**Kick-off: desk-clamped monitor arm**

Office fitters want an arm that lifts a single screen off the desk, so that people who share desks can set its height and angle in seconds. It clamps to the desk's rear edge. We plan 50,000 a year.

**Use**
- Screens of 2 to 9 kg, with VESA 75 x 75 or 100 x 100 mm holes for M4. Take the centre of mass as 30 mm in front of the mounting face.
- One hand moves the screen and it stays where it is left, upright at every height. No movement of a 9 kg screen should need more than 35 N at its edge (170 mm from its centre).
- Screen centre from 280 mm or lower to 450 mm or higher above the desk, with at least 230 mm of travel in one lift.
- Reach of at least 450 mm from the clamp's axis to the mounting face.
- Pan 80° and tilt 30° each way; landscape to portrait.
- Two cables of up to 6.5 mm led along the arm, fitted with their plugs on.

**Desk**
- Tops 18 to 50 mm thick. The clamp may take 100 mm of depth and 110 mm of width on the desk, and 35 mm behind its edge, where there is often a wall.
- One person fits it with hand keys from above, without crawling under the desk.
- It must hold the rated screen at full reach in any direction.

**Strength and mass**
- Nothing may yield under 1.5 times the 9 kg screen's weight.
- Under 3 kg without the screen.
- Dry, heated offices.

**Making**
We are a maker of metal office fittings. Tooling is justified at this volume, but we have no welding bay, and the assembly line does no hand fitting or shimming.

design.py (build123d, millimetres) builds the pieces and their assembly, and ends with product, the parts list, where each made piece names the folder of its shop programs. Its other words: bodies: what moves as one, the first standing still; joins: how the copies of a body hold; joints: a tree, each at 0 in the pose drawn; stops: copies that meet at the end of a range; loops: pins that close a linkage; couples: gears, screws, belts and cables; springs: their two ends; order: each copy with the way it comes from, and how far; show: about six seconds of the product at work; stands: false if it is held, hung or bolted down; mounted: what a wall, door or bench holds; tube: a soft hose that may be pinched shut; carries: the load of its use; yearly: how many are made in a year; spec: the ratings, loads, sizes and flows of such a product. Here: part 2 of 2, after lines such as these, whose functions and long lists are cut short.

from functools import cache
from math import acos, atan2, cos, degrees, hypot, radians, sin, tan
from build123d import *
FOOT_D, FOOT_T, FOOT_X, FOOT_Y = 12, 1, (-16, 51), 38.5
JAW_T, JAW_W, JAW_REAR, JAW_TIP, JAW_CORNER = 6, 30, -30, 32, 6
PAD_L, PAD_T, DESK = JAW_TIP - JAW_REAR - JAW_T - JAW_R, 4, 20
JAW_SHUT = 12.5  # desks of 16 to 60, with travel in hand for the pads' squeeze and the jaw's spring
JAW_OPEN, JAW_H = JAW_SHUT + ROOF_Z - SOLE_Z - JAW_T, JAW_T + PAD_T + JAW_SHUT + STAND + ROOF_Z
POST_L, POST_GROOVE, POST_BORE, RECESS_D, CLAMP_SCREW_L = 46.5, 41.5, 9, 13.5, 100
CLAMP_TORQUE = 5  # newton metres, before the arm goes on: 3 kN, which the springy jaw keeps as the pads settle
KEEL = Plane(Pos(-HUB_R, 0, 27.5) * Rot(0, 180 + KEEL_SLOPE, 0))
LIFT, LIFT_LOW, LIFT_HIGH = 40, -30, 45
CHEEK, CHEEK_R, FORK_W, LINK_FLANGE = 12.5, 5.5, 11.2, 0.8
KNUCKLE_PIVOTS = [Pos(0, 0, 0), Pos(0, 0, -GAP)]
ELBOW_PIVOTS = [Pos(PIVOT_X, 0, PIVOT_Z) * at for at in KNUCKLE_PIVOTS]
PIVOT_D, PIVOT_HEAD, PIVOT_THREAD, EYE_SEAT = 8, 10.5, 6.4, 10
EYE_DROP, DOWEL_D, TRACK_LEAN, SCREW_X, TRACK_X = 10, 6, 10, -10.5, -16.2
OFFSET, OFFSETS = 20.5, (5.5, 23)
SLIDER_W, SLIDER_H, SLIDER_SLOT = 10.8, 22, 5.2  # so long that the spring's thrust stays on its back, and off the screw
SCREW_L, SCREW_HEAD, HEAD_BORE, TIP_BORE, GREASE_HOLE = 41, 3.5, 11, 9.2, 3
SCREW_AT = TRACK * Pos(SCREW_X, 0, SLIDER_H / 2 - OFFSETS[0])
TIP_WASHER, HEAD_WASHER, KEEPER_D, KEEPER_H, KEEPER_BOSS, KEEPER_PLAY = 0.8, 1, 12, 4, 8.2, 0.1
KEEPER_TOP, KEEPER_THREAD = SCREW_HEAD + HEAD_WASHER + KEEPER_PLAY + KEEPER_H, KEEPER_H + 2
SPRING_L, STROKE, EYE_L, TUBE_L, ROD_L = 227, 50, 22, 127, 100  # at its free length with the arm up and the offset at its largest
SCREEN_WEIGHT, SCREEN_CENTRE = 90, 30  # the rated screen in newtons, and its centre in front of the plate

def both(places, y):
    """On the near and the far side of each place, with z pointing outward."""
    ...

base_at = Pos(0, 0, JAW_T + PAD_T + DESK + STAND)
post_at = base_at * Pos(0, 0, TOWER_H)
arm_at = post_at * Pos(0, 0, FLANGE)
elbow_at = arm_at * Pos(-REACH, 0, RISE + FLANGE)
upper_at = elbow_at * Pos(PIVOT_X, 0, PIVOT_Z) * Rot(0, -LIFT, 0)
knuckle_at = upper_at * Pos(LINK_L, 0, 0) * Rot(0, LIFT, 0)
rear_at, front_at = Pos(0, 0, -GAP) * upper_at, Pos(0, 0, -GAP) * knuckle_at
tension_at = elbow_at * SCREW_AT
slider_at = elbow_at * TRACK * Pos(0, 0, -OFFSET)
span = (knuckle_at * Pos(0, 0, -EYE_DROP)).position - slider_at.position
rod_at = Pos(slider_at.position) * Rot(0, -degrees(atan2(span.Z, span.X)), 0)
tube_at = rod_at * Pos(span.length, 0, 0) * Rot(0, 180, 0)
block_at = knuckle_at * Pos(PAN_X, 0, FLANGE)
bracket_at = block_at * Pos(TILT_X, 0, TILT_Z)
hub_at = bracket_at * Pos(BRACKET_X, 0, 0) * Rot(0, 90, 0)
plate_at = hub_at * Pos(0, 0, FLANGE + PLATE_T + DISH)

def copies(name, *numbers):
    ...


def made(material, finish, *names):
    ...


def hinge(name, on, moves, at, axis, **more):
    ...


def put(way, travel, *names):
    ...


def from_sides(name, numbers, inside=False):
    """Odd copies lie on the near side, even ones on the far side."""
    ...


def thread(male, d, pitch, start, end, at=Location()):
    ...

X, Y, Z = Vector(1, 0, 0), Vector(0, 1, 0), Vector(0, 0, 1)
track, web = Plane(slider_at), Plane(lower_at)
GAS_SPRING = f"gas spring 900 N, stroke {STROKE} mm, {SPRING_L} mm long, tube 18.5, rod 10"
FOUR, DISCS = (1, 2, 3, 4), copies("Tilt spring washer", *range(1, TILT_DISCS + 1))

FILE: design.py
OPENINGS = JAW_OPEN, JAW_SHUT

THREADS = {
    "Jaw": [thread(False, 8, 1.25, JAW_H, JAW_H - JAW_T)],
    "Slider": [thread(False, 6, 1, SLIDER_H / 2, -SLIDER_H / 2, Pos(SCREW_X, 0))],
    "Tension screw": [thread(True, 6, 1, -1, -SCREW_L)],
    "Elbow": [*[thread(False, 5, 0.8, 0, -PIVOT_THREAD, at) for at in both(ELBOW_PIVOTS, CHEEK)],
              thread(False, KEEPER_D, 1, KEEPER_TOP, KEEPER_TOP - KEEPER_THREAD, SCREW_AT)],
    "Knuckle": [thread(False, 5, 0.8, 0, -PIVOT_THREAD, at) for at in both(KNUCKLE_PIVOTS, CHEEK)],
    **{name: [thread(True, 5, 0.8, -0.8, -PIVOT_THREAD)] for name in ("Upper screw", "Lower screw", "Pivot stud")},
}

product = {
    "name": "Gas-spring monitor arm",
    "yearly": 50000,
    "pieces": {
        **made("aluminium A380", "white paint", "Base", "Lower arm", "Elbow", "Upper link", "Knuckle", "Swivel block"),
        **made("mild steel S235", "white paint", "Tilt bracket"),
        **made("structural steel S460MC", "white paint", "Lower link"),
        **made("structural steel S355", "white paint", "VESA plate"),
        **made("steel C45", "#6e7073 paint", "Jaw"),
        **made("mild steel S235", "zinc steel", "Sole plate", "Pan washer"),
        **made("rubber", "black rubber", "Jaw pad", "Sole pad"),
        **made("free-cutting steel 11SMnPb30", "zinc steel", "Post", "Elbow pin"),
        **made("bolt steel 23MnB4", "zinc steel", "Tension screw", "Upper screw", "Lower screw", "Hub bolt"),
        **made("bolt steel 23MnB4", "blackened steel", "Pivot stud"),
        **made("sintered steel", "blackened steel", "Slider"),
        **made("acetal (POM)", "white plastic", "Swivel bush", "Thrust washer", "Friction washer", "Backing washer"),
        **made("PA6-GF30", "white plastic", "Upper bush", "Lower bush", "Pan bush", "Head bush"),
        **made("ABS", "white plastic", "Cable cover", "Cable clip", "Pivot cap"),
        "Gas spring rod": {"bought": GAS_SPRING, "material": "steel", "finish": "blackened steel", "grams": 70},
        "Gas spring tube": {"bought": GAS_SPRING, "material": "steel", "finish": "black paint", "grams": 110},
        "Foot": {"bought": f"FOOT {FOOT_D}x{FOOT_T}"},
        "Clamp screw": {"bought": f"socket cap screw M8 x {CLAMP_SCREW_L}, class 12.9, threaded to the head", "material": "steel", "finish": "blackened steel",
                        "threads": [thread(True, 8, 1.25, 0, -CLAMP_SCREW_L)]},
        "Retainer": {"bought": "push-on bolt retainer for M8, 15 x 1.3", "material": "spring steel", "finish": "blackened steel"},
        "Sole screw": {"bought": "ISO10642 M3x8"},
        "Drag screw": {"bought": "ISO4026 M5x5 with nylon patch"},
        "Lock screw": {"bought": "ISO4026 M5x8 with nylon patch"},
        "Tip washer": {"bought": "hardened washer ISO 7093 M3, 9 x 3.2 x 0.8", "material": "steel", "finish": "zinc steel"},
        "Head washer": {"bought": "ISO7089 M5"},
        "Keeper screw": {"bought": f"hollow lock screw M{KEEPER_D} x 1 x {KEEPER_H}, 6 mm hexagon through, with nylon patch", "material": "steel",
                         "finish": "zinc steel", "threads": [thread(True, KEEPER_D, 1, 0, -KEEPER_H)]},
        "Drag spring": {"bought": "disc spring DIN 2093 C16, 16 x 8.2 x 0.4, 0.9 high when free, 140 N at 0.6 high", "material": "spring steel", "finish": "zinc steel"},
        "Rod dowel": {"bought": "ISO2338 6x10"},
        "Tube dowel": {"bought": "ISO2338 6x24"},
        "Disc spring": {"bought": "disc spring DIN 2093 A16, 16 x 8.2 x 0.9, 1.25 high when free, 1000 N", "material": "spring steel", "finish": "blackened steel"},
        "Tilt spring washer": {"bought": "disc spring 23 x 8.2 x 0.9, 1.7 high when free, 830 N at 1.3 high, coated white", "material": "spring steel", "finish": "white paint"},
        "Tilt nut": {"bought": "self-clinching nut M8 for a 10.5 hole", "material": "steel", "finish": "zinc steel", "threads": [thread(False, 8, 1.25, 5.5, -2.2)]},
        "Pan bolt": {"bought": "ISO7380 M8x30", "finish": "zinc steel"},
        "Tilt bolt": {"bought": "ISO7380 M8x45 with nylon patch", "finish": "zinc steel"},
        "Locknut": {"bought": "ISO7040 M8"},
    },
    "bodies": {
        "base": ["Base-1", "Post-1", "Sole plate-1", "Sole pad-1", *copies("Sole screw", *FOUR), *copies("Foot", *FOUR)],
        "clamp screw": ["Clamp screw-1", "Retainer-1"],
        "jaw": ["Jaw-1", "Jaw pad-1"],
        "lower arm": ["Lower arm-1", "Cable cover-1", *copies("Swivel bush", 1, 2), *copies("Drag screw", 1, 2), *copies("Lock screw", 1, 2)],
        "elbow": ["Elbow-1", "Elbow pin-1", "Tip washer-1", "Head washer-1", "Keeper screw-1",
                  *copies("Upper screw", 1, 2), *copies("Pivot stud", 1, 2), *copies("Drag spring", 1, 2)],
        "tension screw": ["Tension screw-1"],
        "slider": ["Slider-1", "Rod dowel-1"],
        "rod": ["Gas spring rod-1"],
        "tube": ["Gas spring tube-1"],
        "upper link": ["Upper link-1", *copies("Upper bush", *FOUR), *copies("Pivot cap", *FOUR)],
        "lower link": ["Lower link-1", "Cable clip-1", *copies("Lower bush", *FOUR)],
        "knuckle": ["Knuckle-1", "Tube dowel-1", "Pan bolt-1", "Pan washer-1", *copies("Disc spring", 1, 2), "Locknut-1",
                    *copies("Upper screw", 3, 4), *copies("Lower screw", 1, 2), *copies("Drag spring", 3, 4)],
        "block": ["Swivel block-1", "Pan bush-1", "Thrust washer-1", *copies("Head bush", 1, 2)],
        "bracket": ["Tilt bracket-1", "Tilt nut-1", "Tilt bolt-1", *DISCS,
                    "Hub bolt-1", "Friction washer-1", "Backing washer-1", *copies("Disc spring", 3, 4), "Locknut-2"],
        "plate": ["VESA plate-1"],
    },
    "joins": [
        ["Post-1", "Base-1", "press"], ["Elbow pin-1", "Elbow-1", "press"], ["Jaw pad-1", "Jaw-1", "glue"],
        # m6 dowels are only a light drive fit, but the elbow's cheeks and the upper link's eyes trap them
        ["Rod dowel-1", "Slider-1", "press"], ["Tube dowel-1", "Knuckle-1", "press"],
        ["Retainer-1", "Clamp screw-1", "press"], ["Tilt nut-1", "Tilt bracket-1", "press"],
        ["Cable clip-1", "Lower link-1", "snap"], ["Cable cover-1", "Lower arm-1", "snap"],
        *[[pad, "Sole plate-1", "glue"] for pad in ["Sole pad-1", *copies("Foot", *FOUR)]],
        *[[part, "Lower arm-1", "press"] for part in copies("Swivel bush", 1, 2)],
        *[[part, "Upper link-1", "press"] for part in copies("Upper bush", *FOUR) + copies("Pivot cap", *FOUR)],
        *[[part, "Lower link-1", "press"] for part in copies("Lower bush", *FOUR)],
        *[[part, "Swivel block-1", "press"] for part in ["Pan bush-1", *copies("Head bush", 1, 2)]],
        ["Locknut-2", "Hub bolt-1", "glue"],
        *[[screw, "Elbow-1", "glue"] for screw in copies("Upper screw", 1, 2) + copies("Pivot stud", 1, 2)],
        *[[screw, "Knuckle-1", "glue"] for screw in copies("Upper screw", 3, 4) + copies("Lower screw", 1, 2)],
    ],
    "joints": [
        hinge("clamp", "base", "clamp screw", post_at, -Z, range=[(DESK - gap) * 360 / 1.25 for gap in OPENINGS]),
        {"name": "jaw", "type": "slide", "on": "base", "moves": "jaw", "at": base_at.position, "axis": Z, "range": [DESK - gap for gap in OPENINGS]},
        hinge("swing", "base", "lower arm", arm_at, Z, holds_by=["Swivel bush-1", "Post-1"]),
        hinge("elbow", "lower arm", "elbow", elbow_at, Z, holds_by=["Swivel bush-2", "Elbow pin-1"]),
        # the gas spring carries the screen, and friction in the bushes, under the drag springs and in its seal holds the rest
        hinge("lift", "elbow", "upper link", upper_at, -Y, range=[LIFT_LOW - LIFT, LIFT_HIGH - LIFT], holds_by=["Upper bush-1", "Upper screw-1"]),
        hinge("lower link", "elbow", "lower link", rear_at, -Y, holds_by=["Drag spring-1", "Lower bush-1"]),
        hinge("level", "upper link", "knuckle", knuckle_at, Y),
        hinge("tension", "elbow", "tension screw", tension_at, track.z_dir, range=[(e - OFFSET) * 360 for e in OFFSETS]),
        {"name": "slider", "type": "slide", "on": "elbow", "moves": "slider", "at": slider_at.position, "axis": -track.z_dir, "range": [e - OFFSET for e in OFFSETS]},
        hinge("rod eye", "slider", "rod", rod_at, Y),
        {"name": "stroke", "type": "slide", "on": "rod", "moves": "tube", "at": rod_at.position, "axis": span.normalized(),
         "range": [SPRING_L - STROKE - span.length, SPRING_L - span.length]},
        # the head's ranges are those of the bare plate, for a wide screen meets the arm sooner
        hinge("pan", "knuckle", "block", block_at, Z, range=[-93, 93], holds_by=["Pan bush-1", "Knuckle-1"]),
        hinge("tilt", "block", "bracket", bracket_at, -Y, range=[-87, 117], holds_by=["Head bush-1", "Tilt bracket-1"]),
        hinge("rotate", "bracket", "plate", hub_at, X, holds_by=["Backing washer-1", "VESA plate-1"]),
    ],
    # the spring is the gas in the whole unit, 900 N extended and about 1170 N shut, and no coil
    "springs": [{"copy": "Gas spring tube-1", "from": ["slider", rod_at.position], "to": ["knuckle", tube_at.position]}],
    "loops": [{"between": ["lower link", "knuckle"], "at": front_at.position, "axis": Y},
              {"between": ["tube", "knuckle"], "at": tube_at.position, "axis": Y}],

    "couples": [{"follows": "jaw", "drive": "clamp", "ratio": 1.25 / 360, "between": ["Jaw-1", "Clamp screw-1"]},
                {"follows": "slider", "drive": "tension", "ratio": 1 / 360, "between": ["Slider-1", "Tension screw-1"]}],
    "stops": [*[{"joint": "lift", "at": end - LIFT, "between": ["Upper link-1", "Lower link-1"]} for end in (LIFT_LOW, LIFT_HIGH)],
              {"joint": "jaw", "at": DESK - JAW_SHUT, "between": ["Jaw-1", "Base-1"]},
              {"joint": "jaw", "at": DESK - JAW_OPEN, "between": ["Jaw-1", "Sole plate-1"]},
              {"joint": "slider", "at": OFFSETS[0] - OFFSET, "between": ["Slider-1", "Tension screw-1"]},
              {"joint": "slider", "at": OFFSETS[1] - OFFSET, "between": ["Slider-1", "Elbow-1"]}],
    # screws and nuts are turned in; the links go on raised to their stop, with the tension wound up and so the spring unloaded
    "order": [
        {"group": "post", "steps": [{"put": ["Post-1"]}, put(Z, 130, "Clamp screw-1"), put(-Z, 70, "Retainer-1")]},
        {"put": ["Base-1"]}, put(Z, 90, "@post"),
        {"group": "jaw", "steps": [{"put": ["Jaw-1"]}, put(Z, 10, "Jaw pad-1")]}, put(-Z, 60, "@jaw"),
        {"group": "sole", "steps": [{"put": ["Sole plate-1"]}, put(-Z, 10, "Sole pad-1")]}, {"put": ["@sole"], "path": [-Z * 5, X * 100]},
        put(-Z, 15, *copies("Sole screw", *FOUR)), put(-Z, 10, *copies("Foot", *FOUR)),
        {"group": "lower arm", "steps": [
            {"put": ["Lower arm-1"]}, put(-Z, 45, "Swivel bush-1"), put(Z, 45, "Swivel bush-2"), put(KEEL.z_dir, 20, "Cable cover-1")]},
        put(Z, 60, "@lower arm"), put(X, 20, "Drag screw-1", "Lock screw-1"),
        {"group": "upper arm", "steps": [
            {"put": ["Elbow-1"]}, put(-Z, 30, "Elbow pin-1"), put(track.z_dir, 60, "Tip washer-1"),
            {"group": "spring", "steps": [{"put": ["Slider-1"]}, put(track.x_dir, 30, "Gas spring rod-1", "Gas spring tube-1"), put(-Y, 20, "Rod dowel-1")]},
            put(track.x_dir, 40, "@spring"), put(track.z_dir, 60, "Tension screw-1"),
            put(track.z_dir, 10, "Head washer-1"), put(track.z_dir, 10, "Keeper screw-1"),
            put(X, 30, "Knuckle-1"), put(-Y, 30, "Tube dowel-1"), *from_sides("Drag spring", FOUR),
            {"group": "lower link", "steps": [{"put": ["Lower link-1"]}, *from_sides("Lower bush", FOUR, inside=True), put(-web.z_dir, 10, "Cable clip-1")]},
            put(-web.z_dir, 50, "@lower link"), *from_sides("Pivot stud", (1, 2)), *from_sides("Lower screw", (1, 2)),
            {"group": "upper link", "steps": [{"put": ["Upper link-1"]}, *from_sides("Upper bush", FOUR, inside=True)]},
            put(Z, 60, "@upper link"), *from_sides("Upper screw", FOUR), *from_sides("Pivot cap", FOUR),
            {"group": "block", "steps": [{"put": ["Swivel block-1"]}, put(-Z, 15, "Pan bush-1"), *from_sides("Head bush", (1, 2))]},
            put(Z, 20, "@block"), *[put(Z, 20, name) for name in ("Thrust washer-1", "Pan washer-1", "Disc spring-1", "Disc spring-2")],
            put(Z, 50, "Pan bolt-1"), put(-Z, 20, "Locknut-1"),
            {"group": "plate", "steps": [
                {"put": ["Tilt bracket-1"]}, put(Y, 10, "Tilt nut-1"),
                put(X, 10, "Backing washer-1"), put(X, 10, "VESA plate-1"), put(X, 10, "Friction washer-1"),
                put(X, 30, "Hub bolt-1"), put(-X, 50, "Disc spring-3"), put(-X, 50, "Disc spring-4"), put(-X, 50, "Locknut-2")]},
            put(X, 40, "@plate"), *[put(-Y, 10, name) for name in DISCS], put(-Y, 60, "Tilt bolt-1")]},
        put(Z, 60, "@upper arm"), put(-X, 20, "Drag screw-2", "Lock screw-2"),
    ],
    "show": [{"move": {"lift": -60}, "seconds": 1.5},
             {"move": {"lift": -20, "swing": 90, "elbow": -70, "pan": -50}, "seconds": 1.5},
             {"move": {"tilt": 25, "rotate": 90}, "seconds": 1.5},
             {"move": {"lift": 0, "swing": 0, "elbow": 0, "pan": 0, "tilt": 0, "rotate": 0}, "seconds": 1.5}],
    "carries": [{"on": ["VESA plate-1"], "newtons": SCREEN_WEIGHT}],
    "stands": False,
    "mounted": ["Sole pad-1", "Jaw pad-1"],  # the desk is squeezed between them
    "spec": {"mates": [["VESA plate-1", "VESA 75"], ["VESA plate-1", "VESA 100"]],
             "loads": [{"on": "VESA plate-1", "newtons": SCREEN_WEIGHT, "way": -Z, "at": (plate_at * Pos(0, 0, SCREEN_CENTRE)).position},
                       {"joint": "clamp", "newton_metres": CLAMP_TORQUE}]},
}
